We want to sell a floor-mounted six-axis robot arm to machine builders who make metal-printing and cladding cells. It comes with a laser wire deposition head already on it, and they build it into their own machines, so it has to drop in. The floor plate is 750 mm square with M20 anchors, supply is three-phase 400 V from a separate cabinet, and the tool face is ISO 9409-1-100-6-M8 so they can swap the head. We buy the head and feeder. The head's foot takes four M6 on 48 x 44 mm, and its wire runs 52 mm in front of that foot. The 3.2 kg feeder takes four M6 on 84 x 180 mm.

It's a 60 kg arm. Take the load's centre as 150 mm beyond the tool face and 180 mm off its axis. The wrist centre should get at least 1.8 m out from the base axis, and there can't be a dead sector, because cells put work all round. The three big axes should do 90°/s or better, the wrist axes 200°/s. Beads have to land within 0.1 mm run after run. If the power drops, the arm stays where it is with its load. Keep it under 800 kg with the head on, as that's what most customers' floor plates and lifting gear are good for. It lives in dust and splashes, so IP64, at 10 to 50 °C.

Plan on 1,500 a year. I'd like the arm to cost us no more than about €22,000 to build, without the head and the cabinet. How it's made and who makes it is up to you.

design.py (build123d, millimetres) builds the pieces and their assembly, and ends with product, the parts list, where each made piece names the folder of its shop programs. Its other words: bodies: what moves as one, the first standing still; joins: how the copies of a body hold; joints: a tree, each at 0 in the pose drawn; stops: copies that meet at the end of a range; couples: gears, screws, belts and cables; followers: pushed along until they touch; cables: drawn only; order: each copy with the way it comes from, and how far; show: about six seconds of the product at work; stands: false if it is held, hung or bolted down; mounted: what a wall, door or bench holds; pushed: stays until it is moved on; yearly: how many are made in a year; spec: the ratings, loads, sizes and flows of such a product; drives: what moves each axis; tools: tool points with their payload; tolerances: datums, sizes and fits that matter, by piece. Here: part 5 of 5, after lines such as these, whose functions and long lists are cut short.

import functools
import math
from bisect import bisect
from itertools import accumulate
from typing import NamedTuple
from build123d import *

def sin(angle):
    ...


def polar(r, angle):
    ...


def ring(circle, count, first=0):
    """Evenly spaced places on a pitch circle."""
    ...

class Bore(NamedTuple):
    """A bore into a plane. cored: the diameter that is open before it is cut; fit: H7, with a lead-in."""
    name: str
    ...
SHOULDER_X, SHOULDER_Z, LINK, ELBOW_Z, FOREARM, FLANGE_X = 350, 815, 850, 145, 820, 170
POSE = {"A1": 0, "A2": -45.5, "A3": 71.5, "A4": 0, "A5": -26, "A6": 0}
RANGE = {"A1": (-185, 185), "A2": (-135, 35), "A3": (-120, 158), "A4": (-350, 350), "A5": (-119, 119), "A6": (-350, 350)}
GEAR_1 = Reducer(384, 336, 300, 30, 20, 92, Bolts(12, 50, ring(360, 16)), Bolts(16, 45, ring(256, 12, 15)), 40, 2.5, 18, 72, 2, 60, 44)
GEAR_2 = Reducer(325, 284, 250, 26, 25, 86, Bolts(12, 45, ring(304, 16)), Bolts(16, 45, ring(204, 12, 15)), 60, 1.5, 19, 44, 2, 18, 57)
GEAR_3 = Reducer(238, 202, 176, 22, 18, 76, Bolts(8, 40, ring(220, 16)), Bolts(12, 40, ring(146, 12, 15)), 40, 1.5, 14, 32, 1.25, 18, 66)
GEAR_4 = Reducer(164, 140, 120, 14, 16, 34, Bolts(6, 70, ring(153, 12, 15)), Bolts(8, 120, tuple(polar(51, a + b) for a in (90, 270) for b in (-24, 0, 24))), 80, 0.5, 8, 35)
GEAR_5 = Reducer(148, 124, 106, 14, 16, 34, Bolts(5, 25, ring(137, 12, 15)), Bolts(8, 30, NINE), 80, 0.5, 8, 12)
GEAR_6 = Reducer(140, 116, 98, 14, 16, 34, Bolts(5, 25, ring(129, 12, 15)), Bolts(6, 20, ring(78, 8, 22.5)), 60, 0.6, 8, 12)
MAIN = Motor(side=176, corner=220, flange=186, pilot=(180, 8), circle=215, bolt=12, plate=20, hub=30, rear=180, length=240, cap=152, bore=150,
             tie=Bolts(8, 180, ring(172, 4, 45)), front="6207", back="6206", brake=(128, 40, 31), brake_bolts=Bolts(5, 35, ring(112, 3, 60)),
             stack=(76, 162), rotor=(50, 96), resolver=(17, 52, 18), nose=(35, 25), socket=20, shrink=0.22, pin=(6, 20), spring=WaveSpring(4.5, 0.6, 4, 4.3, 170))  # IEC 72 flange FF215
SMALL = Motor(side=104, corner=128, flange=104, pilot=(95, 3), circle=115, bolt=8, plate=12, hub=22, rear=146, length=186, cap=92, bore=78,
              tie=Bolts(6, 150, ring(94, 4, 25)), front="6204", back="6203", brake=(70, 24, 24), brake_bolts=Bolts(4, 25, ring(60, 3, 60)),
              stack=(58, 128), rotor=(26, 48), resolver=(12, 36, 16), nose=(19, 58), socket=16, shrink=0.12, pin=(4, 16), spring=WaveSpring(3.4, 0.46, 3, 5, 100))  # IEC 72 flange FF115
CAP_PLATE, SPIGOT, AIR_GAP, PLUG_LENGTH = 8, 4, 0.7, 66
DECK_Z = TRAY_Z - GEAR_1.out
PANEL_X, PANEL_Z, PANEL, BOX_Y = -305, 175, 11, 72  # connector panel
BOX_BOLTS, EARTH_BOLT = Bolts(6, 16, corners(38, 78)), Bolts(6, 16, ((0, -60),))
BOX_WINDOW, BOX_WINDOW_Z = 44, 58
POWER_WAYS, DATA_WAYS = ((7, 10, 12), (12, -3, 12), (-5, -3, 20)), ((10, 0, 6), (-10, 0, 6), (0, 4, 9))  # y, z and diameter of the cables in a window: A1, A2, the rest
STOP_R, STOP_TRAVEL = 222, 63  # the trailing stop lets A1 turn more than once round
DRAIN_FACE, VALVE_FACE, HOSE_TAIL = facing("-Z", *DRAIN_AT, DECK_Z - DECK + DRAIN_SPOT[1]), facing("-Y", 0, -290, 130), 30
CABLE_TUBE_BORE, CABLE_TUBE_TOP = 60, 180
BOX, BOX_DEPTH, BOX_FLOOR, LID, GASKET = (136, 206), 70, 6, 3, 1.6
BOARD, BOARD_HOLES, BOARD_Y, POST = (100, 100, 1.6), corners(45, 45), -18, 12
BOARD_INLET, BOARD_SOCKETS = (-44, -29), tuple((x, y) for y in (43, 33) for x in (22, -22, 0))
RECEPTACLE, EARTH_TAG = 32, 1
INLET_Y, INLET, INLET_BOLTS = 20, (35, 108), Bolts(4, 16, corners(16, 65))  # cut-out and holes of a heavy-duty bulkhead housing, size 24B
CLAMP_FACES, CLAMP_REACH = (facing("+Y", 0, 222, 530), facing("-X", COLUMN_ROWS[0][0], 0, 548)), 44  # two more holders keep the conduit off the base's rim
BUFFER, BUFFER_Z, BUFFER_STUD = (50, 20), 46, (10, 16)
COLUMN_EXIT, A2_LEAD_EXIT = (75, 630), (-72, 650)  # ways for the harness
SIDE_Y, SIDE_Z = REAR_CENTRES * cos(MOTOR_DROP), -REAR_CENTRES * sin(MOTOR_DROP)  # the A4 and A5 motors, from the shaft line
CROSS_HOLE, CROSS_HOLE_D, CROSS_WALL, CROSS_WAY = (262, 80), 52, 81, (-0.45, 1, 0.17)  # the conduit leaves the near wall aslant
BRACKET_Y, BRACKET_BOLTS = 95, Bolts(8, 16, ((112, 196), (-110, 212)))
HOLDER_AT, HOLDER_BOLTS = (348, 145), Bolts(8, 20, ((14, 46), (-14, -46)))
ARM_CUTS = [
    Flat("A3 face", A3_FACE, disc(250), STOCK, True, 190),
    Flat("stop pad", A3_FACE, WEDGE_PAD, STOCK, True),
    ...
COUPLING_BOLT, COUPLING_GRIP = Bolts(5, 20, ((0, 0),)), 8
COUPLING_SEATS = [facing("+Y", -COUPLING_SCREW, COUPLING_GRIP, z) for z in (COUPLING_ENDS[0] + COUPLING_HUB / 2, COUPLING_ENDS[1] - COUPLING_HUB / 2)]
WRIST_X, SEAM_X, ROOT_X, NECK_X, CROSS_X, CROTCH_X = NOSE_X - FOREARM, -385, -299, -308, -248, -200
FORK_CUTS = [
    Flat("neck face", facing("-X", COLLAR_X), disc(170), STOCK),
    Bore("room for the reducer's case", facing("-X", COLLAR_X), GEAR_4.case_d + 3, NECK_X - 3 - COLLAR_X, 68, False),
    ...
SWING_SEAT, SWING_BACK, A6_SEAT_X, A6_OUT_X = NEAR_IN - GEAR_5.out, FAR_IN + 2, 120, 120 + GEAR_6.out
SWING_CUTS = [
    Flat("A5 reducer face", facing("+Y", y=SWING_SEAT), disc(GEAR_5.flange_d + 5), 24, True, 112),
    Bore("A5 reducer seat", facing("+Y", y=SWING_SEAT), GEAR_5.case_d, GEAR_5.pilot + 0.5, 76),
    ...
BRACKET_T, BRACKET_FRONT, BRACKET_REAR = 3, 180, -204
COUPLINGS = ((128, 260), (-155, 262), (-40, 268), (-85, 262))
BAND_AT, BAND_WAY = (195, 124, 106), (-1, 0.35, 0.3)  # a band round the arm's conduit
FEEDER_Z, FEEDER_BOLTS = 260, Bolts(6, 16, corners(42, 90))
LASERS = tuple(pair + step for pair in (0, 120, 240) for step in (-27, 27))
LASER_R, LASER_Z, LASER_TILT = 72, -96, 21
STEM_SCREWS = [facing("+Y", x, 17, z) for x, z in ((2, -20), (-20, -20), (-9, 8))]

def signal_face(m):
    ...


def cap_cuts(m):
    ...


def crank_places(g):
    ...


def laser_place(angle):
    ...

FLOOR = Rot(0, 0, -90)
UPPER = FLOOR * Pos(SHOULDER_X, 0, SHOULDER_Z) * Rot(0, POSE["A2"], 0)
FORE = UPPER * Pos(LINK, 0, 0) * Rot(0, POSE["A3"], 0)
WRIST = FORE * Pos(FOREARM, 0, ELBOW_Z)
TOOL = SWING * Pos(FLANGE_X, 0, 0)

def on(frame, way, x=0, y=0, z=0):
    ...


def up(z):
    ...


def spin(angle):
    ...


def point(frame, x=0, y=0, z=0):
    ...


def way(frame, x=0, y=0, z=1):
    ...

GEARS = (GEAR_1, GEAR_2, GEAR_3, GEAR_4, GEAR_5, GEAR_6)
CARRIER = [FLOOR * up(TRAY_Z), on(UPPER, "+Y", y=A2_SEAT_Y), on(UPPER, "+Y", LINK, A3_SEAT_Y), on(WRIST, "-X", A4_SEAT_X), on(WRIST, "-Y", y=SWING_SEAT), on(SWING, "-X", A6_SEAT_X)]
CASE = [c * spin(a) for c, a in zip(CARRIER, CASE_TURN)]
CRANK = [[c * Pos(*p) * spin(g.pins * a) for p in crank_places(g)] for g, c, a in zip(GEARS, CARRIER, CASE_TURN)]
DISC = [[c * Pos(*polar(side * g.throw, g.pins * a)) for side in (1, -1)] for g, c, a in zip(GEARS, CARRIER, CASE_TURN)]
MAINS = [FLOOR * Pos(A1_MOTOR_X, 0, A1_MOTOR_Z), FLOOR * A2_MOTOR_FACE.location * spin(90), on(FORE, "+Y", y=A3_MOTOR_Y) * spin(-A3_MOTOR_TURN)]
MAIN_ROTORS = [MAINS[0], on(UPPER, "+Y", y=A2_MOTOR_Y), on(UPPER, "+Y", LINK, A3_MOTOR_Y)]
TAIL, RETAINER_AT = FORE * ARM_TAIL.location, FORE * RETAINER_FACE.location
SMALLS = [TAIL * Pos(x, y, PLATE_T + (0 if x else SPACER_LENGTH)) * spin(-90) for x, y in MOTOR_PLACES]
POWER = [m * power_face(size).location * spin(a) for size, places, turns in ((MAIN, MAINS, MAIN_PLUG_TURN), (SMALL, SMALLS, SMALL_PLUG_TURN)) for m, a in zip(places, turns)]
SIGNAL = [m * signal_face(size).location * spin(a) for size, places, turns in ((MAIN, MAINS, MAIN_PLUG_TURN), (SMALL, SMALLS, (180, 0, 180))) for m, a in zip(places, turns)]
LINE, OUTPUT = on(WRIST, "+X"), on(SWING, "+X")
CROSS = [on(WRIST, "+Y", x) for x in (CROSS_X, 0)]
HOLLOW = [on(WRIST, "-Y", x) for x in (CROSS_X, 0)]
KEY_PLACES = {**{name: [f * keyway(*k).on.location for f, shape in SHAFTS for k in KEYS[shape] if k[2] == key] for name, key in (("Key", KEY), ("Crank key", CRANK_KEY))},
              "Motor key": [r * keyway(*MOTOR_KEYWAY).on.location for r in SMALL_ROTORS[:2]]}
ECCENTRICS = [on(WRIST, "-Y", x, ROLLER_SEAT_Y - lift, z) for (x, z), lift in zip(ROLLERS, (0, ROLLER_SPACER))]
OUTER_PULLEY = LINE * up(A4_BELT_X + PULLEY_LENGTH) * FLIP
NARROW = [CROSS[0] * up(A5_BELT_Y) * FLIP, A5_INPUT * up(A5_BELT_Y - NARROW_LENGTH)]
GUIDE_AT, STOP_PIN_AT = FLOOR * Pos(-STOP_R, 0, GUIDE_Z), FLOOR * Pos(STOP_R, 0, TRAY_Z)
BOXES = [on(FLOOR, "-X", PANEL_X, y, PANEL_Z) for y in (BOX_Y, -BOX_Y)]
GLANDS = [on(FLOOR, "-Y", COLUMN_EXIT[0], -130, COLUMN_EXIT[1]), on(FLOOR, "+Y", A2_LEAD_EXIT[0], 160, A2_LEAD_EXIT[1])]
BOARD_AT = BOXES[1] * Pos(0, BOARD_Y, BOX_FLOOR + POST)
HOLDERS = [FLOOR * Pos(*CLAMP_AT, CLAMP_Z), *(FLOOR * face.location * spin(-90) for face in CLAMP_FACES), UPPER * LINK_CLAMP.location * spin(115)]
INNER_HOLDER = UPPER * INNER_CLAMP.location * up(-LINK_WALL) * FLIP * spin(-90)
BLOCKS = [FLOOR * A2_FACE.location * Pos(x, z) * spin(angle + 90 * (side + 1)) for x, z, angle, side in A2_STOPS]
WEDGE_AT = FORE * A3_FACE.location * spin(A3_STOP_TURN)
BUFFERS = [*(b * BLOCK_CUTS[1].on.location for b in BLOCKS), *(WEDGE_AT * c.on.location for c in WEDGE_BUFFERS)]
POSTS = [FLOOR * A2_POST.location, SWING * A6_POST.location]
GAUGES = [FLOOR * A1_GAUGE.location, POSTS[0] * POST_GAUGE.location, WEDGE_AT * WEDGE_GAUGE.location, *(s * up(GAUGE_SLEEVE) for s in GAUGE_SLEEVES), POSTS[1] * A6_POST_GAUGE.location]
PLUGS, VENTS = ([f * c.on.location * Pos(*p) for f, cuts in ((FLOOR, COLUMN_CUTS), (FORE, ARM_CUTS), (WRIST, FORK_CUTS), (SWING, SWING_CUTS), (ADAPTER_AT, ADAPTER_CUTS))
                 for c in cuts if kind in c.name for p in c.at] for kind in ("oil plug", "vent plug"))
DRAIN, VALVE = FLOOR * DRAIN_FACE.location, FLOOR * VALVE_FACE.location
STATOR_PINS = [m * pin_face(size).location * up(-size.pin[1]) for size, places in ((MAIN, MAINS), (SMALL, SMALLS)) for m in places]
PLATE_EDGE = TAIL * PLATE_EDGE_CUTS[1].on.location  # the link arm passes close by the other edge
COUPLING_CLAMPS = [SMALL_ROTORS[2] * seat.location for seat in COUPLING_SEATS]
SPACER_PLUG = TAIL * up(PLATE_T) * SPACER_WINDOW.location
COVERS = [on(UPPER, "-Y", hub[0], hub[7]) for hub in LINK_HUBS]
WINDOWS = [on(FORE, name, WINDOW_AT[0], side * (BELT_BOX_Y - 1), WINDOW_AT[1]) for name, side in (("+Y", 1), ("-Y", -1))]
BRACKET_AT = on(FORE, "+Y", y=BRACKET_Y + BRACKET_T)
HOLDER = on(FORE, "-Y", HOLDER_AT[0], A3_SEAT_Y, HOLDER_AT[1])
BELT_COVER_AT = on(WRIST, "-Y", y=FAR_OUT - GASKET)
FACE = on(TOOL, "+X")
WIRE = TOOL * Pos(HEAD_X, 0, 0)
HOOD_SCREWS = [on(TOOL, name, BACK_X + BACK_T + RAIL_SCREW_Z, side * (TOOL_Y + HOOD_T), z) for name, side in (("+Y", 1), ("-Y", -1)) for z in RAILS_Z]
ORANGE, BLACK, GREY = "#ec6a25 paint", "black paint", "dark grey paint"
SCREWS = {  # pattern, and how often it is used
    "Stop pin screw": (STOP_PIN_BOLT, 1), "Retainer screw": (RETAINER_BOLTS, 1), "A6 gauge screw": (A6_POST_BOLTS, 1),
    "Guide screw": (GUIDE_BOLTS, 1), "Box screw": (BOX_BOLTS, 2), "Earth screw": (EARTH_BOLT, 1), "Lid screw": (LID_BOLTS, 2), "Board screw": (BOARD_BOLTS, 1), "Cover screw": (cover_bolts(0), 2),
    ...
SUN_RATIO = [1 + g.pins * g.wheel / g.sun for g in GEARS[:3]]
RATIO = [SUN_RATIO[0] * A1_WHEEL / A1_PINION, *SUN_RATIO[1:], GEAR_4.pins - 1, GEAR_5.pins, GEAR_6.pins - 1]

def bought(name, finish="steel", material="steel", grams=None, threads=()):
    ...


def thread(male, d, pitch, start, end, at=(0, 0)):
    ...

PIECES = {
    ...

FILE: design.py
    "Connector nut": bought("lock nut M32x1.5", "nickel", "brass", threads=[thread(False, RECEPTACLE, 1.5, 6, 0)]),
    "Board post": bought("hexagon spacer M3x12, male and female", "nickel", "brass", threads=[thread(True, 3, 0.5, 0, -5), thread(False, 3, 0.5, POST, POST - 8)]),
    "Shaft coupling": bought("metal bellows coupling with clamping hubs, bores 19 and 12, 15 N m", "aluminium", "aluminium", 150, [
        {**thread(False, COUPLING_BOLT.size, 0.8, 0, 0), "from": point(seat.location, z=-COUPLING_GRIP), "to": point(seat.location, z=-24)} for seat in COUPLING_SEATS]),
    "Arm belt": bought("toothed belt HTD 432-8M-20", "black rubber", "rubber CR"), **dict.fromkeys(("A5 belt", "A6 belt"), bought("toothed belt HTD 700-5M-15", "black rubber", "rubber CR")),
    "A1 buffer": bought("polyurethane buffer block 42x28x30", "black rubber", "TPU"),
    "Stop buffer": bought("polyurethane stop buffer 50x20 with M10 stud", "black rubber", "TPU", 85, [thread(True, BUFFER_STUD[0], 1.5, 0, -BUFFER_STUD[1])]),
    "A5 buffer": bought("polyurethane buffer cap 24x34 for a pin of 16", "white plastic", "TPU"),
    "Window plug": bought("oval blanking plug 28x54", "dark grey rubber", "rubber NBR"), "Grommet": bought("grommet 56 / 44", "black rubber", "rubber NBR"),
    **{f"{name} grommet": bought(f"slit strain-relief grommet {size}", "black rubber", "rubber NBR") for name, size in (
        ("Power", "44, for cables of 12, 12 and 20"), ("Data", "44, for cables of 6, 6 and 9"), ("Conduit", "69, for a conduit of 48"), ("Lead", "36, for cables of 6 and 12"),
        ("Arm inlet", "52, for a conduit of 34"), ("Arm outlet", "52, for a conduit of 34"))},
    "Earth tag": bought("serrated earth lug M4 for 6 mm2", "nickel", "copper"), "Earth lug": bought("serrated earth lug M6 for 6 mm2", "nickel", "copper"),
    "Conduit holder": bought("conduit holder NW48 with M10 stud", "black plastic", "PA6", 120, [thread(True, 10, 1.5, 0, -12)]),
    "Inner conduit holder": bought("conduit holder NW48 with M10 insert", "black plastic", "PA6", 110, [thread(False, 10, 1.5, 0, 17)]),
    "Cable tube bush": bought("push-in cable protection bush with bell mouth, for a tube of 60 bore", "black plastic", "PA6"),
    "Conduit tie": bought("cable tie 10 mm wide", "white plastic", "PA6"),
    "Hose holder": bought("dress pack holder with swivel clamp and protector", "black plastic", "PA6", 800),
    "Air coupling": bought("bulkhead quick coupling M16x1.5 with dust cap", "red plastic", "brass", 90, [thread(True, 16, 1.5, 0, -22)]),
    "Water coupling": bought("brass bulkhead quick coupling M16x1.5", "brass", "brass", 130, [thread(True, 16, 1.5, 0, -22)]),
    "Bus connector": bought("field bus bulkhead connector M16x1.5", "nickel", "brass", 80, [thread(True, 16, 1.5, 0, -22)]),
    "Coupling nut": bought("lock nut M16x1.5", "nickel", "brass", threads=[thread(False, 16, 1.5, 6, 0)]),
    "Supply plug": bought("heavy-duty rectangular connector size 16B with cover", "grey paint", "aluminium", 320),
    "Deposition head": bought("wire deposition head for six fibre-fed beams", BLACK, "aluminium", threads=[
        thread(False, 20, 1.5, -224, -212), *({**thread(False, 8, 1, 0, 0), "from": point(laser_place(a), z=-3), "to": point(laser_place(a), z=-13)} for a in LASERS),
        *({**thread(False, 4, 0.7, 0, 0), "from": point(face.location), "to": point(face.location, z=-12)} for face in STEM_SCREWS)]),
    "Collimator": bought("fibre collimator plate for the deposition head", "aluminium", "aluminium"), "Beam window": bought("copper beam guard for the deposition head", "copper", "copper"),
    "Gas fitting": bought("push-in fitting M8x1 for 4 mm tube", "brass", "brass", threads=[thread(True, 8, 1, 2, -11)]),
    "Nozzle": bought("wire and gas nozzle M20x1.5", "copper", "copper", threads=[thread(True, 20, 1.5, -224, -214)]),
    "Wire feeder": bought("wire feed unit 24 V for 0.8 to 1.2 mm wire", BLACK, "aluminium", 3200)}


def each(name, *numbers):
    return [f"{name}-{k}" for k in numbers]


def one(*names):
    return [f"{name}-1" for name in names]


def set_of(name, *uses):
    """The screws of a name: all, or those of some of the pattern's uses, counted from 1."""
    bolts, count = SCREWS[name]
    return [f"{name}-{(use - 1) * len(bolts.at) + k + 1}" for use in uses or range(1, count + 1) for k in range(len(bolts.at))]


def inner(name, k=1):
    return f"Bearing {name} inner ring-{k}"


def outer(name, k=1):
    return f"Bearing {name} outer ring-{k}"


def rings(name, k=1):
    return [inner(name, k), outer(name, k)]


def motor_of(axis):
    """Its size, the word that its pieces start with, and its number among those of that size."""
    return (MAIN, "Main", axis) if axis <= 3 else (SMALL, "Wrist", axis - 3)


def stator_pin(axis):
    return f"Stator pin-{axis}" if axis <= 3 else f"Wrist stator pin-{axis - 3}"


def stator_side(axis):
    m, word, k = motor_of(axis)
    return [*(f"{word} {part}-{k}" for part in ("motor shield", "motor housing", "motor cap", "motor stator", "brake", "resolver stator", "wave spring", "power connector")), f"Resolver connector-{axis}",
            outer(m.front, k), outer(m.back, k), *set_of(f"{word} brake screw", k), *set_of(f"{word} tie screw", k), *motor_screws(axis), stator_pin(axis), *([f"Shaft seal-{k}", f"Motor O-ring-{k}"] if m is MAIN else [])]


def motor_screws(axis):
    _, word, k = motor_of(axis)
    return set_of("Spacer screw") if axis == 6 else set_of(f"{word} motor screw", k)


def rotor_side(axis):
    m, word, k = motor_of(axis)
    return [*(f"{word} {part}-{k}" for part in ("motor shaft", "motor rotor", "brake hub", "brake disc", "resolver rotor")), inner(m.front, k), inner(m.back, k), *shaft_end(axis)]


def shaft_end(axis):
    """What sits on a motor's shaft, and what makes it turn."""
    return [f"A{axis} pinion-1", f"Cross pin-{axis}"] if axis <= 3 else (["Motor pulley-1", "Motor key-1"], ["Short motor pulley-1", "Motor key-2"], ["Shaft coupling-1"])[axis - 4]


def case_side(k):
    return [*one(f"A{k} reducer case", f"A{k} O-ring"), *each(f"A{k} main bearing", 1, 2), *set_of(f"A{k} case screw")]


def carrier_side(k):
    return [f"A{k} reducer carrier-1", *set_of(f"A{k} carrier screw")]


def works(k):
    """The bodies inside a reducer."""
    discs = {f"A{k} {side} disc": one(f"A{k} {side} disc") for side in ("front", "rear")}
    return {**{f"A{k} crank {i}": [f"A{k} crank-{i}", f"A{k} crank gear-{i}"] for i in (1, 2, 3) if k <= 3}, **discs}


def post(k):
    """The gauge post of A2 or of A6, its two pins and its two screws."""
    word = ("Gauge", "A6 gauge")[k - 1]
    return [f"{word} post-1", *each("Gauge pin", 2 * k - 1, 2 * k), *set_of(f"{word} screw")]


def roller_rings(axis):
    """The numbers of the two 6905 that roll on the belt of A5 or A6."""
    return (4, 5) if axis == 6 else (6, 7)


HEAD_PARTS = [*one("Deposition head", "Nozzle"), *each("Collimator", *range(1, 7)), *each("Gas fitting", *range(1, 7)), *each("Beam window", 1, 2, 3), *each("Stem screw", 1, 2, 3)]
COUPLING_PARTS = [*one("Air coupling", "Water coupling"), *each("Bus connector", 1, 2)]
BODIES = {
    "base": one("Base frame"),
    "trailing stop": one("Trailing stop"),
    "column": [*one("Rotating column", "A1 stop pin", "Stop pin screw", "Cable tube seal", "Conduit grommet", "Lead grommet"), *case_side(1), *case_side(2), *stator_side(1), *stator_side(2), *post(1),
               *(c for name in ("Stop block", "Stop dowel", "Stop buffer", "Zero gauge") for c in each(name, 1, 2)), *set_of("Stop block screw"), *each("Conduit holder", 1, 2, 3), *each("Oil plug", 1, 2, 3, 4)],
    "link arm": [*one("Link arm", "Shoulder cover", "Elbow cover", "Grommet", "Inner conduit holder", "Inner holder washer", "Inner holder screw"), "Conduit holder-4", *set_of("Cover screw"),
                 *carrier_side(2), *carrier_side(3)],
    "forearm": [*one("Forearm housing", "Motor plate", "Motor spacer", "Spacer plug", "Wrist adapter", "A4 input seal", "Wrist housing", "Gauge sleeve", "Supply bracket", "Supply plug", "Hose holder"),
                *one("Conduit tie", "Arm inlet grommet", "Arm outlet grommet", "Stop wedge", "Bearing retainer"), "Stop dowel-3", *each("Stop buffer", 3, 4), *each("Zero gauge", 3, 4), *case_side(3), *case_side(4),
                *(c for axis in (3, 4, 5, 6) for c in stator_side(axis)), *each("Oil plug", 5, 6, 10, 11), outer("6007"), *COUPLING_PARTS, *each("Coupling nut", 1, 2, 3, 4), *each("Supply plug nut", 1, 2, 3, 4),
                *(c for name in ("Window plug", "Motor plate dowel", "Arm belt") for c in each(name, 1, 2)),
                *(c for name in ("Motor plate", "Blanking", "Adapter", "Bracket", "Supply plug", "Holder", "Stop wedge", "Retainer") for c in set_of(f"{name} screw"))],
    "fork": [*one("Wrist fork", "Locating ring", "Belt cover", "Belt cover gasket", "Mitre cover", "Side plate", "A5 belt", "A6 belt", "Roller spacer"), *carrier_side(4), *carrier_side(5), "Zero gauge-5", "Gauge sleeve-2",
             *(c for name in ("Bearing cartridge", "Cartridge seal", "A5 buffer", "A5 stop pin", "A4 carrier pin", "Roller eccentric") for c in each(name, 1, 2)), *each("A4 carrier washer", *range(1, 7)),
             *(c for name in ("Cartridge", "Belt cover", "A5 roller", "A6 roller") for c in set_of(f"{name} screw")), "Oil plug-7", "Vent plug-1",
             outer("6005"), outer("6001", 3), inner("6811"), *(outer(name, k) for name in ("6905", "6005") for k in (2, 3)), *(inner("6905", k) for axis in (5, 6) for k in roller_rings(axis))],
    "swing": ["Swing housing-1", *case_side(5), *case_side(6), *post(2), "Zero gauge-6", *each("Oil plug", 8, 9), *each("Vent plug", 2, 3), "Snap ring-1", "Swing seal-1", outer("6811"), outer("6206", 4)],
    "flange": [*one("Tool flange", "Flange pin", "Tool spacer", "Tool adapter", "Backplate", "Head mount", "Wire feeder", "Head cover", "Head cover side"), *carrier_side(6), *HEAD_PARTS, *each("Cover rail", 1, 2, 3),
               *each("Head cover screw", *range(1, 7)), *(c for name in ("Tool", "Backplate", "Rail", "Mount", "Head", "Feeder") for c in set_of(f"{name} screw"))],
    **{f"A{axis} rotor": rotor_side(axis) for axis in range(1, 6)},
    "A6 rotor": [*rotor_side(6), *one("Inner drive shaft", "Small mitre gear", "Shim"), "Key-5", *set_of("Coupling screw"), inner("6001", 1), inner("6001", 2)],
    **{name: parts for k in range(1, 7) for name, parts in works(k).items()},
    "A1 centre gear": [*one("A1 sun gear", "Centre wheel"), *set_of("Centre wheel screw")],
    "A4 input": [*one("Outer drive tube", "Outer tube pulley", "A4 crank", "Tube seal"), *each("Key", 1, 2), "Pulley set screw-3", inner("6007"), outer("6905")],
    "A5 tube": [*one("Middle drive tube", "Middle tube pulley", "Tube mitre gear", "Needle bearing"), *each("Key", 3, 4), inner("6905"), inner("6005"), outer("6001", 1), outer("6001", 2)],
    "A5 cross shaft": [*one("Cross shaft", "Cross mitre gear", "Narrow pulley", "Pulley set screw"), *each("Shim", 2, 4), *each("Key", 6, 7), inner("6001", 3), inner("6001", 4)],
    "A5 input": [*one("A5 input shaft", "A5 crank", "Crank key"), "Narrow pulley-2", "Pulley set screw-2", "Shim-5", "Key-8", inner("6001", 5)],
    "A6 input": [*one("A6 input shaft", "A6 crank"), "Small mitre gear-2", "Shim-3", "Key-9", "Crank key-2", inner("6206", 4)],
    "A6 cross shaft": [*one("Hollow shaft", "Hollow mitre gear", "Driving pulley", "Bore seal"), *each("Key", 10, 11), inner("6905", 2), inner("6005", 2), outer("6001", 4)],
    "A6 idler": ["Hollow shaft-2", "Hollow mitre gear-2", "Driven pulley-1", "Bore seal-2", *each("Key", 12, 13), inner("6905", 3), inner("6005", 3), outer("6001", 5)],
    **{f"A{axis} roller": [outer("6905", k) for k in roller_rings(axis)] for axis in (5, 6)}}


def pressed(seat, *parts):
    return [[part, seat, "press"] for part in parts]


def motor_joins(axis):
    m, word, k = motor_of(axis)
    shaft, housing, wheel = f"{word} motor shaft-{k}", f"{word} motor housing-{k}", shaft_end(axis)[0]
    joins = [*pressed(shaft, f"{word} motor rotor-{k}", f"{word} brake hub-{k}", inner(m.front, k), inner(m.back, k)), *pressed(housing, f"{word} motor stator-{k}", stator_pin(axis)),
             *pressed(f"{word} motor shield-{k}", outer(m.front, k)), *pressed(f"{word} motor cap-{k}", outer(m.back, k)),
             [f"{word} resolver stator-{k}", f"{word} motor cap-{k}", "glue"], [f"{word} resolver rotor-{k}", shaft, "glue"]]
    if m is MAIN:
        return [*joins, [wheel, shaft, "glue"], *pressed(shaft, f"Cross pin-{k}"), *pressed(f"Main motor shield-{k}", f"Shaft seal-{k}")]
    return [*joins, [wheel, shaft, "clamp" if axis == 6 else "press"]]


JOINS = [
    *(join for axis in range(1, 7) for join in motor_joins(axis)),
    ["Cable tube-1", "Base frame-1", "glue"], *pressed("Cable tube-1", *each("Cable tube bush", 1, 2)), *([pad, "Stop guide-1", "glue"] for pad in each("A1 buffer", 1, 2)),
    *pressed("Deposition head-1", *each("Beam window", 1, 2, 3)), *pressed("Rotating column-1", "Cable tube seal-1", "Conduit grommet-1", "Lead grommet-1"),
    *pressed("Forearm housing-1", outer("6007"), *each("Window plug", 1, 2), *each("Motor plate dowel", 1, 2), "Stop dowel-3", *one("Arm inlet grommet", "Arm outlet grommet")),
    *pressed("Rotating column-1", *each("Stop dowel", 1, 2), *each("Gauge pin", 1, 2)), *pressed("Swing housing-1", *each("Gauge pin", 3, 4)), *pressed("Wrist adapter-1", "A4 input seal-1"),
    *pressed("Wrist fork-1", *each("A5 stop pin", 1, 2)), *([f"A5 buffer-{k}", f"A5 stop pin-{k}", "press"] for k in (1, 2)),
    *(join for k, axis in ((1, 6), (2, 5)) for join in pressed(f"Roller eccentric-{k}", *(inner("6905", n) for n in roller_rings(axis)))),
    *pressed("Outer drive tube-1", "Outer tube pulley-1", "Tube seal-1", inner("6007")), *pressed("Outer tube pulley-1", outer("6905")),
    *pressed("Middle drive tube-1", "Tube mitre gear-1", "Needle bearing-1", inner("6905"), inner("6005")),
    *pressed("Middle tube pulley-1", outer("6001", 1)), *pressed("Tube mitre gear-1", outer("6001", 2)), *pressed("Mitre cover-1", outer("6001", 3)),
    [outer("6001", 4), "Driving pulley-1", "glue"], [outer("6001", 5), "Driven pulley-1", "glue"], *pressed("Wrist fork-1", "Mitre cover-1"),
    *pressed("Inner drive shaft-1", "Small mitre gear-1", inner("6001", 1), inner("6001", 2)), ["Shaft coupling-1", "Inner drive shaft-1", "clamp"],
    *pressed("Cross shaft-1", "Cross mitre gear-1", inner("6001", 3), inner("6001", 4)),
    *pressed("A5 input shaft-1", inner("6001", 5)), *pressed("A6 input shaft-1", "Small mitre gear-2", inner("6206", 4)),
    *pressed("Hollow shaft-1", "Hollow mitre gear-1", "Bore seal-1", inner("6905", 2), inner("6005", 2)),
    *pressed("Hollow shaft-2", "Hollow mitre gear-2", "Bore seal-2", inner("6905", 3), inner("6005", 3)),
    *pressed("Bearing cartridge-1", "Cartridge seal-1", outer("6905", 2), outer("6005", 2)), *pressed("Bearing cartridge-2", "Cartridge seal-2", outer("6905", 3), outer("6005", 3), inner("6811")),
    *pressed("A4 reducer carrier-1", outer("6005"), *each("A4 carrier pin", 1, 2)), *pressed("Swing housing-1", "Swing seal-1", outer("6811"), outer("6206", 4)), *pressed("Tool flange-1", "Flange pin-1"),
    *pressed("Junction box-1", "Power grommet-1"), *pressed("Junction box-2", "Data grommet-1"), ["Head cover side-1", "Head cover-1", "weld"], ["Snap ring-1", "Swing housing-1", "snap"],
    ["Middle tube pulley-1", "Middle drive tube-1", "glue"], ["Driving pulley-1", "Hollow shaft-1", "glue"], ["Driven pulley-1", "Hollow shaft-2", "glue"]]

LINKS = ["base", "column", "link arm", "forearm", "fork", "swing", "flange"]
AXES = [CARRIER[0], CARRIER[1], CARRIER[2], LINE * up(NECK_X), CROSS[1], OUTPUT * up(A6_OUT_X)]


def hinge(name, holder, place, axis=None):
    return {"name": name, "type": "hinge", "on": holder, "moves": name, "at": point(place), "axis": way(axis or place)}


def couple(follows, drive, ratio, follower, driver, **more):
    return {"follows": follows, "drive": drive, **({"ratio": ratio} if ratio else {}), "between": [follower, driver], **more}


CRANK_RATIO = [GEAR_1.pins, -GEAR_2.pins, GEAR_3.pins, -GEAR_4.pins, GEAR_5.pins, -GEAR_6.pins]  # turns in the carrier for one turn of the joint
# The ranges are the bare robot's. With the head on, the controller keeps A5 above -105, where the backplate nears the forearm
JOINTS = [
    *({"name": name, "type": "hinge", "on": LINKS[k], "moves": LINKS[k + 1], "at": point(AXES[k]), "axis": way(AXES[k]), "range": [end - POSE[name] for end in RANGE[name]]} for k, name in enumerate(POSE)),
    {"name": "trailing stop", "type": "slide", "on": "base", "moves": "trailing stop", "at": point(GUIDE_AT), "axis": way(FLOOR, 0, 1, 0), "range": [-STOP_TRAVEL, STOP_TRAVEL]},
    *(hinge(f"A{k + 1} crank {i + 1}", "link arm" if k else "base", CRANK[k][i]) for k in range(3) for i in range(3)),
    hinge("A1 centre gear", "base", CARRIER[0]), hinge("A1 rotor", "column", MAINS[0]), hinge("A2 rotor", "column", MAINS[1]), hinge("A3 rotor", "forearm", MAINS[2]),
    hinge("A4 input", "forearm", AXES[3]), hinge("A4 rotor", "forearm", SMALLS[0], LINE),
    hinge("A5 input", "fork", CROSS[1]), hinge("A5 cross shaft", "fork", CROSS[0]), hinge("A5 tube", "fork", AXES[3]), hinge("A5 rotor", "forearm", SMALLS[1], LINE),
    hinge("A6 input", "swing", AXES[5]), hinge("A6 idler", "swing", CROSS[1]), hinge("A6 cross shaft", "fork", CROSS[0]), hinge("A6 rotor", "fork", SMALLS[2], LINE),
    hinge("A6 roller", "fork", ECCENTRICS[0], CROSS[1]), hinge("A5 roller", "fork", ECCENTRICS[1], CROSS[1]),
    *(hinge(f"A{k + 1} {side} disc", f"A{k + 1} crank 1" if k < 3 else f"A{k + 1} input", DISC[k][i] * Pos(*crank_places(GEARS[k])[0]), AXES[k]) for k in range(6) for i, side in enumerate(("front", "rear")))]
COUPLES = [
    *(couple(f"A{k} {side} disc", f"A{k}", -CRANK_RATIO[k - 1], f"A{k} {side} disc-1", f"A{k} reducer {'case' if k % 2 else 'carrier'}-1", unit=True) for k in range(1, 7) for side in ("front", "rear")),
    *(couple(f"A{k} crank {i}", f"A{k} front disc", -1, f"A{k} crank-{i}", f"A{k} front disc-1", unit=True) for k in (1, 2, 3) for i in (1, 2, 3)),
    couple("A1 centre gear", "A1 crank 1", -GEAR_1.wheel / GEAR_1.sun, "A1 sun gear-1", "A1 crank gear-1"),
    couple("A1 rotor", "A1 centre gear", RATIO[0] / (1 - SUN_RATIO[0]), "A1 pinion-1", "Centre wheel-1"),
    *(couple(f"A{k} rotor", f"A{k} crank 1", -RATIO[k - 1] / GEARS[k - 1].pins, f"A{k} pinion-1", f"A{k} crank gear-1") for k in (2, 3)),
    *(couple(f"A{k} input", f"A{k} front disc", -1, f"A{k} crank-1", f"A{k} front disc-1", unit=True) for k in (4, 5, 6)),
    couple("A4 rotor", "A4 input", None, "Motor pulley-1", "Outer tube pulley-1", belt="Arm belt-1"),
    couple("A5 cross shaft", "A5 input", None, "Narrow pulley-1", "Narrow pulley-2", belt="A5 belt-1"),
    couple("A5 tube", "A5 cross shaft", 1, "Tube mitre gear-1", "Cross mitre gear-1"),
    couple("A5 rotor", "A5 tube", None, "Short motor pulley-1", "Middle tube pulley-1", belt="Arm belt-2"),
    couple("A6 idler", "A6 input", 1, "Hollow mitre gear-2", "Small mitre gear-2"),
    couple("A6 cross shaft", "A6 idler", None, "Driving pulley-1", "Driven pulley-1", belt="A6 belt-1"),
    *(couple(f"A{axis} roller", drive, None, outer("6905", roller_rings(axis)[0]), wheel, belt=f"A{axis} belt-1", crossed=True)
      for axis, drive, wheel in ((5, "A5 input", "Narrow pulley-2"), (6, "A6 idler", "Driven pulley-1"))),
    couple("A6 rotor", "A6 cross shaft", -1, "Small mitre gear-1", "Hollow mitre gear-1")]


def put(parts, place=None, travel=0):
    """A step: the parts come along the Z of a place, from its -Z side if the travel is negative."""
    step = {"put": [parts] if isinstance(parts, str) else parts}
    return {**step, "from": way(place, z=math.copysign(1, travel)), "travel": abs(travel)} if travel else step


def built(name, steps, place, travel):
    """Steps that build a group aside, and bring it in."""
    return [{"group": name, "steps": steps}, put(f"@{name}", place, travel)]


def key_step(k, along=None, travel=0, name="Key"):
    """A key drops into its slot; inside a housing it is first brought along the shaft."""
    place = KEY_PLACES[name][k - 1]
    return {"put": [f"{name}-{k}"], "path": [way(place, z=5), way(along, z=travel)]} if travel else put(f"{name}-{k}", place, 80)


def motor_steps(axis):
    """The brake's hub is pressed on the bare shaft and slides into the disc, while a sleeve backs the front bearing's inner ring through the shield."""
    (m, word, k), place = motor_of(axis), (MAINS + SMALLS)[axis - 1]
    part, wheel = lambda name: f"{word} {name}-{k}", shaft_end(axis)[0]
    shaft = [put(part("motor shaft")), put(part("motor rotor"), place, 200), put(part("brake hub"), place, -160), put(rings(m.back, k), place, 80), put(part("resolver rotor"), place, 60)]
    housing = [put(part("motor housing")), put(part("motor stator"), place, 200), put(part("power connector"), POWER[axis - 1], 40), put(stator_pin(axis), STATOR_PINS[axis - 1], 40)]
    steps = [put(part("motor shield")), put(rings(m.front, k), place, 60), put([part("brake"), part("brake disc")], place, 60), put(set_of(f"{word} brake screw", k), place, 60),
             *built(f"A{axis} rotor shaft", shaft, place, 150), *built(f"A{axis} motor housing", housing, place, 260),
             *built(f"A{axis} motor cap", [put(part("motor cap")), put(part("resolver stator"), place, -80), put(part("wave spring"), place, -80), put(f"Resolver connector-{axis}", SIGNAL[axis - 1], 40)], place, 80),
             put(set_of(f"{word} tie screw", k), place, 260)]
    steps += ([put(f"Shaft seal-{k}", place, -50), put(f"Motor O-ring-{k}", place, -50), put(wheel, place, -60), put(f"Cross pin-{k}", on(MAIN_ROTORS[k - 1], "+X"), 160)] if m is MAIN else
              [key_step(k, name="Motor key"), put(wheel, place, -80)] if axis < 6 else [])
    return [*built(f"A{axis} motor", steps, place, 480 if axis == 1 else 320), put(motor_screws(axis), place, 480 if axis == 1 else 320)]


def reducer_steps(k, travel, *more):
    unit = [*one(f"A{k} reducer case", f"A{k} reducer carrier"), *(c for c in case_side(k) if "bearing" in c), *(c for parts in works(k).values() for c in parts),
            *(one(f"A{k} crank") if k > 3 else one("A1 sun gear") if k == 1 else [])]
    return [*built(f"A{k} reducer", [put(unit), put(f"A{k} O-ring-1", CASE[k - 1], 80), *more], CASE[k - 1], -travel), put(set_of(f"A{k} case screw"), CASE[k - 1], -travel)]


def fitted(part, name, place, travel=80, *uses):
    """A piece and its screws."""
    return [put(part, place, travel), put(set_of(name, *uses), place, travel)]


def gauge_steps(k):
    return [*([put(f"Gauge sleeve-{k - 3}", GAUGES[k - 1], 60)] if k in (4, 5) else []), put(f"Zero gauge-{k}", GAUGES[k - 1], 80)]


def post_steps(k, gauge):
    place, parts = POSTS[k - 1], post(k)
    return [put(parts[1:3], place, 100), *built(f"gauge post {k}", [put(parts[0]), *gauge_steps(gauge)], place, 100), put(parts[3:], place, 100)]


def roller_steps(k, axis):
    place = ECCENTRICS[k - 1]
    return [*built(f"A{axis} roller", [put(f"Roller eccentric-{k}"), *(put(rings("6905", n), place, 40) for n in roller_rings(axis))], place, 80), put(f"A{axis} roller screw-1", place, 80)]

def plug_steps(*numbers, vents=()):
    return [put(f"Oil plug-{k}", PLUGS[k - 1], 450) for k in numbers] + [put(f"Vent plug-{k}", VENTS[k - 1], 450) for k in vents]


def stop_steps(k):
    place = (*BLOCKS, WEDGE_AT)[k - 1]
    block, buffers, bolts = ("Stop wedge-1", (3, 4), set_of("Stop wedge screw")) if k == 3 else (f"Stop block-{k}", (k,), set_of("Stop block screw", k))
    steps = [put(block), *(put(f"Stop buffer-{n}", BUFFERS[n - 1], 40) for n in buffers), *(gauge_steps(3) if k == 3 else [])]
    return [put(f"Stop dowel-{k}", place, 200), *built(f"stop {k}", steps, place, 200), put(bolts, place, 200)]


def cartridge_steps(k):
    place = HOLLOW[k - 1]
    shaft = [put(f"Hollow shaft-{k}"), put(rings("6905", k + 1), place, 80), key_step(8 + 2 * k), put(f"Hollow mitre gear-{k}", place, -40), put(f"Bore seal-{k}", place, -40)]
    cartridge = [put(f"Bearing cartridge-{k}"), put(f"Cartridge seal-{k}", place, 50), *built(f"hollow shaft {k}", shaft, place, -80), put(rings("6005", k + 1), place, 50), key_step(9 + 2 * k)]
    return [*built(f"cartridge {k}", cartridge, place, 120), put(set_of("Cartridge screw", k), place, 80)]


def narrow_pulley_steps(k):
    return built(f"narrow pulley {k}", [put(f"Narrow pulley-{k}"), put(f"Pulley set screw-{k}", on(NARROW[k - 1], "+Y"), 40)], HOLLOW[0], 60)


def box_steps(k, *inside):
    place = BOXES[k - 1]
    lid = ([put("Power box lid-1"), *fitted("Motor cable connector-1", "Motor connector screw", place), put("Earth tag-1", place, -40), put(each("Motor connector nut", 1, 2, 3, 4), place, -40)] if k == 1 else
           [put("Box lid-1"), put("Data cable connector-1", place, 40), put("Connector nut-1", place, -40)])
    return [*fitted(f"Junction box-{k}", "Box screw", place, 120, k), put(("Power grommet-1", "Data grommet-1")[k - 1], place, 120), *inside, put(f"Box gasket-{k}", place, 80), *built(f"lid {k}", lid, place, 80), put(set_of("Lid screw", k), place, 80)]


BASE_STEPS = [put("Base frame-1"), *built("cable tube", [put("Cable tube-1"), put("Cable tube O-ring-1", FLOOR, -50)], FLOOR, 200), put("Trailing stop-1", FLOOR, 220),
              *built("stop guide", [put("Stop guide-1"), put(each("A1 buffer", 1, 2), FLOOR, -30)], FLOOR, 220), put(set_of("Guide screw"), FLOOR, 220),
              put("Drain nipple-1", DRAIN, 400), put("Drain valve-1", VALVE, 80)]
PEDESTAL_STEPS = [
    put("Rotating column-1"), *fitted("A1 stop pin-1", "Stop pin screw", FLOOR, -140), *gauge_steps(1), *(put(f"Conduit holder-{k}", HOLDERS[k - 1], 14) for k in (1, 2, 3)), *plug_steps(1, 2, 3, 4),
    *reducer_steps(1, 200, *fitted("Centre wheel-1", "Centre wheel screw", FLOOR)), *built("base frame", BASE_STEPS, FLOOR, -260), put(set_of("A1 carrier screw"), FLOOR, -420), put("Cable tube seal-1", FLOOR, 460),
    put("Cable tube bush-1", FLOOR, -420), put("Cable tube bush-2", FLOOR, 460)]
SWING_STEPS = [
    put("Swing housing-1"), put(rings("6811"), CROSS[1], 150), put("Snap ring-1", CROSS[1], 150), put("Swing seal-1", CROSS[1], -40), *plug_steps(8, 9, vents=(2, 3)),
    *built("A6 input shaft", [put("A6 input shaft-1"), put(rings("6206", 4), OUTPUT, 100), put("Shim-3", OUTPUT, 50), key_step(9), key_step(2, name="Crank key"), put("Small mitre gear-2", OUTPUT, -40)], OUTPUT, 120),
    *reducer_steps(6, 80), *reducer_steps(5, 80), *post_steps(2, 6)]
SHAFT_LINE_STEPS = [
    put("Middle drive tube-1"), put("Needle bearing-1", LINE, -240), put(rings("6005"), LINE, 50), key_step(4), put("Locating ring-1", LINE, 50), put("Tube mitre gear-1", LINE, 40),
    *built("inner shaft", [put("Inner drive shaft-1"), put(rings("6001", 2), LINE, 50), put("Shim-1", LINE, 50), key_step(5), put("Small mitre gear-1", LINE, 40)], LINE, 820)]
FORK_STEPS = [
    put("Wrist fork-1"), *gauge_steps(5), *plug_steps(7, vents=(1,)), put(each("A5 stop pin", 1, 2), BELT_COVER_AT, 100), {"put": each("A5 buffer", 1, 2), "path": [way(CROSS[1], z=40), way(LINE, z=260)]}]
# Of each pair of pulleys, the one with its flange inside goes on first; the belt is pushed over its open end, and the other slides into the slack loop, teeth first.
# The A4 and A5 motors are held toward the middle for that, and drawn out into their pilots; in the fork the roller comes last
BELT_STEPS = [
    put("Driving pulley-1", HOLLOW[0], 80), put("A6 belt-1", HOLLOW[0], 80), put("Driven pulley-1", HOLLOW[0], 80), put(rings("6001", 4), HOLLOW[0], 60), put(rings("6001", 5), HOLLOW[0], 60),
    *fitted("Side plate-1", "A5 carrier screw", CROSS[1]), put("Mitre cover-1", CROSS[0], 80), *roller_steps(1, 6),
    put(each("Shim", 4, 5), HOLLOW[0], 60), key_step(6, HOLLOW[0], 60), key_step(8, HOLLOW[0], 60),
    *narrow_pulley_steps(1), put("A5 belt-1", HOLLOW[0], 60), *narrow_pulley_steps(2), put("Roller spacer-1", HOLLOW[0], 80), *roller_steps(2, 5)]
# The 6001 in a pulley is pressed on while an anvil still reaches its shaft's other end: before the fork, the side plate and the mitre cover shut these in
TAIL_STEPS = [put("Arm belt-1", TAIL, 100), key_step(3, TAIL, 80), put("Middle tube pulley-1", TAIL, 80), put(rings("6001"), TAIL, 60)]
WRIST_STEPS = [
    *built("wrist adapter", [put("Wrist adapter-1"), *plug_steps(10, 11)], LINE, 60), put(set_of("Adapter screw"), LINE, 100),
    *built("outer tube", [put("Outer drive tube-1"), put("Tube seal-1", LINE, 40), put(rings("6007"), LINE, -50), put("Bearing retainer-1", LINE, -50), key_step(1),
                          put("Outer tube pulley-1", LINE, -50), put("Pulley set screw-3", on(OUTER_PULLEY, "+Y"), 40), put(rings("6905"), LINE, -40)], LINE, -760), put(set_of("Retainer screw"), TAIL, 100),
    put("A4 input seal-1", LINE, 140), key_step(2), put("Wrist housing-1", LINE, 80), *reducer_steps(4, 120), put(each("A4 carrier pin", 1, 2), LINE, 60),
    *built("shaft line", SHAFT_LINE_STEPS, LINE, 800), *TAIL_STEPS, *built("wrist fork", FORK_STEPS, LINE, 80), *fitted(each("A4 carrier washer", *range(1, 7)), "A4 carrier screw", LINE, 420), *gauge_steps(4),
    *built("swing housing", SWING_STEPS, LINE, 200), *built("A5 input shaft", [put("A5 input shaft-1"), key_step(1, name="Crank key")], CROSS[1], -200), *cartridge_steps(1), *cartridge_steps(2),
    *built("cross shaft", [put("Cross shaft-1"), key_step(7), put("Cross mitre gear-1", CROSS[0], 40), put("Shim-2", CROSS[0], 40), put(rings("6001", 3), CROSS[0], 40)], CROSS[0], 240),
    *BELT_STEPS, put("Belt cover gasket-1", HOLLOW[0], 60), *fitted("Belt cover-1", "Belt cover screw", BELT_COVER_AT), *fitted("Tool flange-1", "A6 carrier screw", FACE)]
FOREARM_STEPS = [
    put("Forearm housing-1"), *plug_steps(5, 6), *WRIST_STEPS, put("Arm belt-2", TAIL, 80),
    *built("shaft coupling", [put("Shaft coupling-1"), put(set_of("Coupling screw"), COUPLING_CLAMPS[0], 40)], TAIL, 60),
    put(each("Motor plate dowel", 1, 2), TAIL, 60), *fitted("Motor plate-1", "Motor plate screw", TAIL), *motor_steps(4), *motor_steps(5),
    put("Motor spacer-1", TAIL, 220), *motor_steps(6), put("Spacer plug-1", SPACER_PLUG, 80), put("Blanking screw-1", PLATE_EDGE, 40),
    *(put(f"Window plug-{k}", place, 40) for k, place in enumerate(WINDOWS, 1)), put("Arm outlet grommet-1", WINDOWS[0], 60), put("Arm inlet grommet-1", WINDOWS[1], 60), *reducer_steps(3, 160), *stop_steps(3)]
BRACKET_STEPS = [put("Supply bracket-1"), put(COUPLING_PARTS, BRACKET_AT, 40), put(each("Coupling nut", 1, 2, 3, 4), BRACKET_AT, -170), *fitted("Supply plug-1", "Supply plug screw", BRACKET_AT),
                 put(each("Supply plug nut", 1, 2, 3, 4), BRACKET_AT, -170)]
HEAD_STEPS = [put("Deposition head-1"), put(["Nozzle-1", *each("Beam window", 1, 2, 3)], WIRE, -60), put(each("Stem screw", 1, 2, 3), on(WIRE, "+Y"), 120),
              *(put(f"{name}-{k}", WIRE * laser_place(a), 20) for k, a in enumerate(LASERS, 1) for name in ("Collimator", "Gas fitting"))]
LINK_STEPS = [put("Link arm-1"), {"put": ["Inner conduit holder-1"], "path": [way(UPPER, -171, -10, -40), way(UPPER, 0, -200, 0)]},
              *fitted("Inner holder washer-1", "Inner holder screw", on(UPPER, "+Y")), put("Conduit holder-4", HOLDERS[3], 40)]
ORDER = [
    {"group": "pedestal", "steps": PEDESTAL_STEPS}, put("@pedestal"), *motor_steps(1), *reducer_steps(2, 240), *stop_steps(1), *stop_steps(2), *post_steps(1, 2),
    *built("link arm", LINK_STEPS, COVERS[0], 240), put(set_of("A2 carrier screw"), COVERS[0], 220), *motor_steps(2),
    *built("forearm", FOREARM_STEPS, CASE[2], 200), put(set_of("A3 carrier screw"), COVERS[1], 220), *motor_steps(3),
    *fitted("Shoulder cover-1", "Cover screw", COVERS[0], 60, 1), *fitted("Elbow cover-1", "Cover screw", COVERS[1], 60, 2), put("Grommet-1", COVERS[1], 60),
    put("Conduit grommet-1", GLANDS[0], 60), put("Lead grommet-1", GLANDS[1], 60),
    *box_steps(1, *fitted("Earth lug-1", "Earth screw", BOXES[0], 120)),
    *box_steps(2, put(each("Board post", 1, 2, 3, 4), BOARD_AT, 140), *fitted("Resolver board-1", "Board screw", BOARD_AT, 140)),
    *built("supply bracket", BRACKET_STEPS, FORE, 150), put(set_of("Bracket screw"), BRACKET_AT, 220), *fitted("Hose holder-1", "Holder screw", HOLDER, 260),
    {"put": ["Conduit tie-1"], "in_place": "tied"},
    put("Flange pin-1", FACE, 40), put("Tool spacer-1", FACE, 60), *fitted("Tool adapter-1", "Tool screw", FACE), *fitted("Backplate-1", "Backplate screw", FACE),
    *fitted(each("Cover rail", 1, 2, 3), "Rail screw", FACE), *fitted("Head mount-1", "Mount screw", FACE, 160), *fitted("Wire feeder-1", "Feeder screw", FACE, 220),
    *built("head", HEAD_STEPS, FACE, 180), put(set_of("Head screw"), FACE, 180),
    *built("head cover", [put("Head cover-1"), put("Head cover side-1", HOOD_SCREWS[3], 60)], FACE, 300), put(each("Head cover screw", 1, 2, 3), HOOD_SCREWS[0], 60), put(each("Head cover screw", 4, 5, 6), HOOD_SCREWS[3], 60)]


def cable(d, finish, *stations):
    """Through stations (body, frame, x, y, z); one without a direction lies as on the arc through its neighbours."""
    spots, through = [Vector(point(*s[1:5])) for s in stations], []
    for k, (holder, frame, *rest) in enumerate(stations):
        if len(rest) > 3:
            heading = Vector(way(frame, *rest[3]))
        else:
            back, ahead = spots[k] - spots[k - 1], spots[k + 1] - spots[k]
            heading = back / back.length ** 2 + ahead / ahead.length ** 2
        through.append([holder, list(spots[k]), [round(v, 4) for v in heading.normalized()]])
    return {"d": d, "finish": finish, "through": through}


def along(holder, frame, *points):
    return [(holder, frame, *p) for p in points]


def plug_end(axis, power):
    size = MAIN.socket if power and axis <= 3 else SMALL.socket
    return "column" if axis <= 2 else "forearm", (POWER if power else SIGNAL)[axis - 1], PLUG_LENGTH, 0, size / 2 + 8, (-1, 0, 0)


def riser(power, k, x_tube, y_tube):
    """From the motor cable's connector or the board, through a way in the box's window, round the slack turn and up the cable tube."""
    y, z, _ = (POWER_WAYS if power else DATA_WAYS)[k]
    side, level = BOX_Y if power else -BOX_Y, PANEL_Z + BOX_WINDOW_Z
    start = ([(PANEL_X - INSIDE_LID, side + y, level + z, AHEAD)] if power else
             [(PANEL_X - BOX_FLOOR - POST - 6, side + 2 * y, PANEL_Z + BOARD_Y + BOARD[1] / 2 - 4, UPWARD)])
    bundle = [FLOOR * Pos(*at) * spin(heading) * Rot(0, 90 - climb, 0) * spin(-SLACK_TURN[-1][1]) for at, heading, climb in SLACK_TURN]
    return [*along("base", FLOOR, *start, (PANEL_X + 14, side + y, level + z, AHEAD)), *(("base", place, x_tube, y_tube, 0, UPWARD) for place in bundle),
            ("column", FLOOR, x_tube, y_tube, DECK_Z + CABLE_TUBE_TOP, UPWARD)]


def branch(axis, power, u, v, *via):
    """From the end of the arm's conduit, at (u, v) from its middle, to a motor's plug."""
    return cable((12 if axis == 3 else 9) if power else 6, SHEATH, ("forearm", FAN, u, v, 0, UPWARD), *along("forearm", FORE, *via), plug_end(axis, power))


def motor_leads(axis):
    """Inside a motor: from its sockets to the winding, the brake and the resolver."""
    m, holder, place = motor_of(axis)[0], "column" if axis <= 2 else "forearm", (MAINS + SMALLS)[axis - 1]
    socket, z, signal, r, inward = m.side / 2 - 6, m.stack[1] + 4, signal_face(m).from_local_coords(cap_cuts(m)[2].at[0]), m.bore / 2, (-1, 0, 0)
    return [cable(5, SHEATH, *along(holder, place, (socket, 3.6, z, inward), (r - 6, 3.6, z, inward))),
            cable(2, "red plastic", *along(holder, place, (socket, 0, m.stack[1] + 8, inward), (r - 3.8, 0, m.stack[1] - 2, DOWNWARD), (r - 3.8, 0, m.stack[0] - 4, DOWNWARD),
                                           (m.brake[0] / 2, 0, m.hub + m.brake[2] - (10 if m is MAIN else 0), (-1, 0, -1) if m is MAIN else DOWNWARD))),
            cable(3, SHEATH, *along(holder, place, (signal.X - 6, 0, signal.Z, inward), (m.resolver[1] / 2 - 3, 0, signal.Z, inward)))]


def supply_line(k, d, finish, y, *via):
    """From the back of a coupling on the bracket, over the forearm to the holder of the tool's dress pack."""
    x, z = COUPLINGS[k]
    return cable(d, finish, *along("forearm", FORE, (x, BRACKET_Y + BRACKET_T - 22, z, (0, -1, 0)), *via, (HOLDER_AT[0], y, HOLDER_AT[1] + 20 + d / 2, (0.3, -0.1, -1))))


def held(holder, place):
    """The station in the ring of a conduit holder."""
    return holder, place, 0, 0, CLAMP_REACH, (0, -1, 0)


def fitting(angle, z, sense, x=0):
    return "flange", WIRE * laser_place(angle), x, 0, z, (0, 0, sense)


SHEATH, AHEAD, UPWARD, DOWNWARD = "black rubber", (1, 0, 0), (0, 0, 1), (0, 0, -1)
INSIDE_LID = BOX_DEPTH + GASKET - 12  # the back of a panel connector
# The six leads hang as one bundle in a slack turn inside the base. With 1.4 m of free length, the 185 degrees of A1 twist them by under 135 a metre
SLACK_TURN = (((-75, 115, 230), -5, 20), ((130, 100, 170), -35, -25), ((180, -90, 85), -125, -15), ((55, -135, 75), -195, 5), ((-40, -50, 165), -280, 55), ((0, 0, 320), -360, 90))  # place, heading, climb
EXIT = FLOOR * Pos(COLUMN_EXIT[0], -150, COLUMN_EXIT[1])  # where the conduit starts
SPLICE = ("link arm", UPPER, 640, -242, 24, (1, 0, -0.2))  # where it narrows
FAN = FORE * Pos(-128, 135, 30) * Rot(0, -165, 0)  # where it ends
CABLES = [
    # earth leads of the connector and its lid, and supply and bus of the resolver board
    *(cable(4, "green-yellow plastic", *along("base", BOXES[0], *start, (x, EARTH_BOLT.at[0][1] + 22, BOX_FLOOR + 4.5, (0, -1, 0))))
      for x, start in ((-2, [(0, 10, INSIDE_LID, DOWNWARD)]), (2, [(33, INLET_Y + INLET_BOLTS.at[-1][1], BOX_DEPTH + GASKET - EARTH_TAG, DOWNWARD), (22, -14, 30)]))),
    cable(4, SHEATH, *along("base", BOXES[1], (0, BOX_WINDOW_Z, INSIDE_LID, DOWNWARD), (-22, 5, 42), (BOARD_INLET[0], BOARD_Y + BOARD_INLET[1], BOX_FLOOR + POST + 6, DOWNWARD))),
    # power and resolver leads through the cable tube; the third of each serves A3 to A6, and its four plugs on the board are drawn as one end
    cable(12, SHEATH, *riser(True, 0, -16, 4), *along("column", FLOOR, (-14, -60, 630), (-22, -118, 684, UPWARD)), plug_end(1, True)),
    cable(12, SHEATH, *riser(True, 1, 5, 17), *along("column", FLOOR, (-16, 100, 644), (-70, 213, 644, (0, 1, 0)), (10, 272, 712), (120, 288, 840)), plug_end(2, True)),
    cable(20, SHEATH, *riser(True, 2, 10, -2), ("column", EXIT, 5, 0, 0, (0, -1, 0))),
    cable(6, SHEATH, *riser(False, 0, -17, -9), *along("column", FLOOR, (-34, -70, 620), (-40, -122, 720, UPWARD)), plug_end(1, False)),
    cable(6, SHEATH, *riser(False, 1, -7, 17), *along("column", FLOOR, (-26, 100, 658), (-74, 213, 658, (0, 1, 0)), (6, 280, 732), (124, 312, 858)), plug_end(2, False)),
    cable(9, SHEATH, *riser(False, 2, -6, -17), ("column", EXIT, -12, 0, 0, (0, -1, 0))),
    # conduit for A3 to A6, and its branches
    cable(48, SHEATH, *along("column", EXIT, (0, 0, 0, (0, -1, 0)), (0, -40, 0, (0, -1, 0))),
          *along("column", FLOOR, (-70, -335, 605, (-1, 0, -0.2)), (-250, -215, 565)), held("column", HOLDERS[2]), ("column", FLOOR, *polar(298, 135), 540), held("column", HOLDERS[1]),
          *along("column", FLOOR, (*polar(272, 45), 530), (284, 0, 538)), held("column", HOLDERS[0]), *along("column", FLOOR, (335, -300, 532, (1, -0.8, 0.1)), (445, -362, 660)),
          ("link arm", UPPER, 137, -384, -68), held("link arm", HOLDERS[3]), ("link arm", UPPER, 340, -331, 10, (1, 0.7, 0.1)), held("link arm", INNER_HOLDER), SPLICE),
    cable(34, SHEATH, SPLICE, *along("link arm", UPPER, (742, -246, 6, (1, 0, -0.1)), (LINK + 3, -356, 0, (0, -1, 0))),
          *along("forearm", FORE, (140, -490, 43, (1, 0, 0.3)), (280, -340, 87, (0, 1, 0)), (CROSS_HOLE[0], -CROSS_WALL, CROSS_HOLE[1], (0, 1, 0)), (CROSS_HOLE[0], CROSS_WALL, CROSS_HOLE[1], CROSS_WAY),
                 (*BAND_AT, BAND_WAY), (20, 135, 138, (-1, 0, 0)), (-85, 135, 99)), ("forearm", FAN, 0, 0, 0, UPWARD)),
    branch(3, True, -6, 6, (-146, 160, -28)), branch(3, False, 2, 11, (-156, 200, -14)),
    branch(4, True, 0, -10, (-170, 70, -16), (-205, -70, 8), (-250, -SIDE_Y, 30)), branch(4, False, -9, -6, (-166, 70, -30), (-250, -10, 5), (-380, -24, 56, (-1, 0, 0.15))),
    branch(5, True, 10, 3, (-185, 130, -4), (-245, 120, 28)), branch(5, False, 1, 0, (-190, 112, -16), (-300, 40, 30), (-380, 24, 56, (-1, 0, 0.15))),
    branch(6, True, 9, -7, (-195, 84, -2), (-290, 14, 46)), branch(6, False, -12, 0, (-190, 98, -30), (-320, 88, 18), (-430, 96, 36), (-464, 92, 62)),
    *(lead for axis in range(1, 7) for lead in motor_leads(axis)),
    # the drain hose of A1
    cable(16, SHEATH, ("base", DRAIN, 0, 0, HOSE_TAIL, UPWARD), ("base", VALVE, 0, 0, -HOSE_TAIL, UPWARD)),
    # air, water and field bus for the tool
    supply_line(0, 14, "blue plastic", -122, (134, 0, 260), (182, -55, 264), (255, -74, 258), (304, -102, 226)),
    supply_line(1, 14, SHEATH, -152, (-60, -30, 268), (106, -62, 272), (259, -100, 254)),
    supply_line(2, 9, "green plastic", -134, (38, 0, 285), (179, -52, 246), (281, -82, 212)),
    supply_line(3, 9, "purple plastic", -142, (5, -14, 283), (186, -66, 240), (288, -96, 206)),
    # on the head: gas tubes, optical fibres, wire liner and sensor lead
    *(cable(4, "blue plastic", fitting(a, 15, 1), ("flange", WIRE * spin(a + 33), 84, 0, -28, (0, 1, 0)), fitting(a + 66, 15, -1)) for a in (LASERS[1], LASERS[5])),
    *(cable(4, "blue plastic", fitting(a, 15, 1), ("flange", WIRE * spin(a + 27), 80, 0, -40, (0, 1, 0)), fitting(a + 54, 15, -1)) for a in LASERS[::2]),
    cable(4, "blue plastic", ("flange", WIRE, -9, 25, 55, (0, 1, -0.6)), ("flange", WIRE, -45, 56, 0), fitting(LASERS[3], 15, -1)),
    *(cable(2, "grey plastic", fitting(a, 2, 1, -13), *along("flange", WIRE, (0.3 * polar(LASER_R, a)[0] - 4, math.copysign(30, sin(a)), 70, UPWARD), (-9, math.copysign(26, sin(a)), 140, UPWARD))) for a in LASERS),
    cable(6, "white plastic", *along("flange", WIRE, (0, 0, FEEDER_Z - 75, DOWNWARD), (0, 0, 144, DOWNWARD))),
    cable(6, SHEATH, *along("flange", WIRE, (-24, 0, FEEDER_Z - 75, DOWNWARD), (-24, 0, 144, DOWNWARD)))]


def upright(x, y, z):
    centre, forearm = (FLOOR.inverse() * WRIST).position + Vector(x, y, z - SHOULDER_Z), math.hypot(FOREARM, ELBOW_Z)
    out = math.hypot(centre.X, centre.Y) - SHOULDER_X
    far = math.hypot(out, centre.Z)
    a1 = math.atan2(centre.Y, centre.X)
    a2 = -math.atan2(centre.Z, out) - math.acos((LINK ** 2 + far ** 2 - forearm ** 2) / (2 * LINK * far))
    a3 = math.acos((far ** 2 - LINK ** 2 - forearm ** 2) / (2 * LINK * forearm)) + math.atan2(ELBOW_Z, FOREARM)
    dip = a2 + a3
    wrist = math.atan2(math.sin(a1), math.sin(dip) * math.cos(a1)), -math.acos(math.cos(dip) * math.cos(a1)), math.atan2(-math.cos(dip) * math.sin(a1), math.sin(dip))
    return {name: round(math.degrees(angle) - POSE[name], 1) for name, angle in zip(POSE, (a1, a2, a3, *wrist))}


BEAD = [(x - 200, y) for x, y in ring(400, 8, 45)]
SHOW = [
    *({"move": upright(x, y, 0), "seconds": 0.3, "steady": True} for x, y in BEAD), {"move": upright(-150, 0, 350), "seconds": 0.5},
    {"move": {**upright(-300, 0, 300), "A1": 95, "A4": 40, "A5": 45, "A6": -15}, "seconds": 1.1},
    {"move": {**upright(-300, 0, 300), "A1": -95, "A4": -40, "A5": 45, "A6": 15}, "seconds": 1.9}, {"move": upright(0, 0, 0), "seconds": 1.1}]


def wide_seats(cuts, face):
    """The drawing of an aluminium casting: the seats that are too wide for the boring head are finished and gauged to H7. face: a point on the first datum."""
    seats = [cut for cut in cuts if isinstance(cut, Bore) and cut.fit and cut.d > 100]
    on_skin = [point(cut.on.location, cut.d / 2, 0, -cut.depth / 2) for cut in seats]
    return {"general": "ISO 2768-mK", "datums": [point(seats[0].on.location, *face), on_skin[0]], "features": [{"at": at, "size": "H7", "ra": 1.6} for at in on_skin]}


product = {
    "name": "Six-axis industrial robot arm, 60 kg, with laser wire deposition head",
    "yearly": 1500,
    "pieces": PIECES, "bodies": BODIES, "joins": JOINS, "joints": JOINTS, "couples": COUPLES, "order": ORDER,
    "followers": [{"joint": "trailing stop", "between": ["Trailing stop-1", "A1 stop pin-1"], "pushed": True}],
    "stops": [{"joint": "trailing stop", "at": side * STOP_TRAVEL, "between": ["Trailing stop-1", f"A1 buffer-{k}"]} for k, side in ((1, 1), (2, -1))],
    "drives": [{"joint": f"A{axis}", "by": ["{1} motor stator-{2}".format(*motor_of(axis)), "{1} motor rotor-{2}".format(*motor_of(axis))], "rated": rated, "peak": peak, "speed": speed, "brake": True,
                **({"with": "A4"} if axis > 4 else {})}  # the A6 motor turns with A5 too
               for axis, (rated, peak, speed) in enumerate(((3000, 7500, 128), (4200, 10000, 102), (1600, 3900, 128), (330, 800, 260), (330, 800, 245), (170, 420, 322)), 1)],
    "tools": [{"on": "Tool flange-1", "at": point(TOOL), "payload_kg": 60}],
    # Supply, all from the cabinet, which is left out. 400 V three-phase feeds a 565 V link and six servo amplifiers. The main motors give 1.6 N m an ampere and make 315 V
    # at 3250 rpm; their rated torque falls to 15 N m there. A1 to A3 take 16 A (40 A peak for 2 s, which 4 mm2 and the 30 A plugs bear), A4 to A6 3.5 A
    # (10 A peak, 1.5 mm2). 24 V 8 A from two brake outputs: 1.35 A for each main brake, 0.65 A for each wrist brake. All of these come by the motor cable's connector;
    # each power lead holds three phases, earth and the brake's pair, and those of A3 to A6 share the conduit. 24 V 0.3 A comes by the data cable's connector for the resolver
    # board, which excites the six resolvers, reads them and the winding sensors, and answers by RS-485. The stop buttons are on pendant and cabinet: their two channels
    # take the amplifiers' enable and the brakes' 24 V away. Lasers, gas and the feeder's 24 V come from the head's own cabinet, whose hose isn't fitted.
    # Each motor is earthed by its power connector, whose shell is one with the earth pin and is screwed into the housing's bare thread.
    "cables": CABLES,
    "show": SHOW,
    "tolerances": {"Forearm housing": wide_seats(ARM_CUTS, (118, 0)), "Wrist fork": wide_seats(FORK_CUTS, (58, 0, -3)), "Swing housing": wide_seats(SWING_CUTS, (68, 0))},
    "spec": {"grams": 685000, "volts": 400, "ip": 64, "mates": [["Tool flange-1", "PCD 100"]]},  # 665 kg of robot, and the head with its carrier
    "stands": False, "mounted": ["Base frame-1"]}
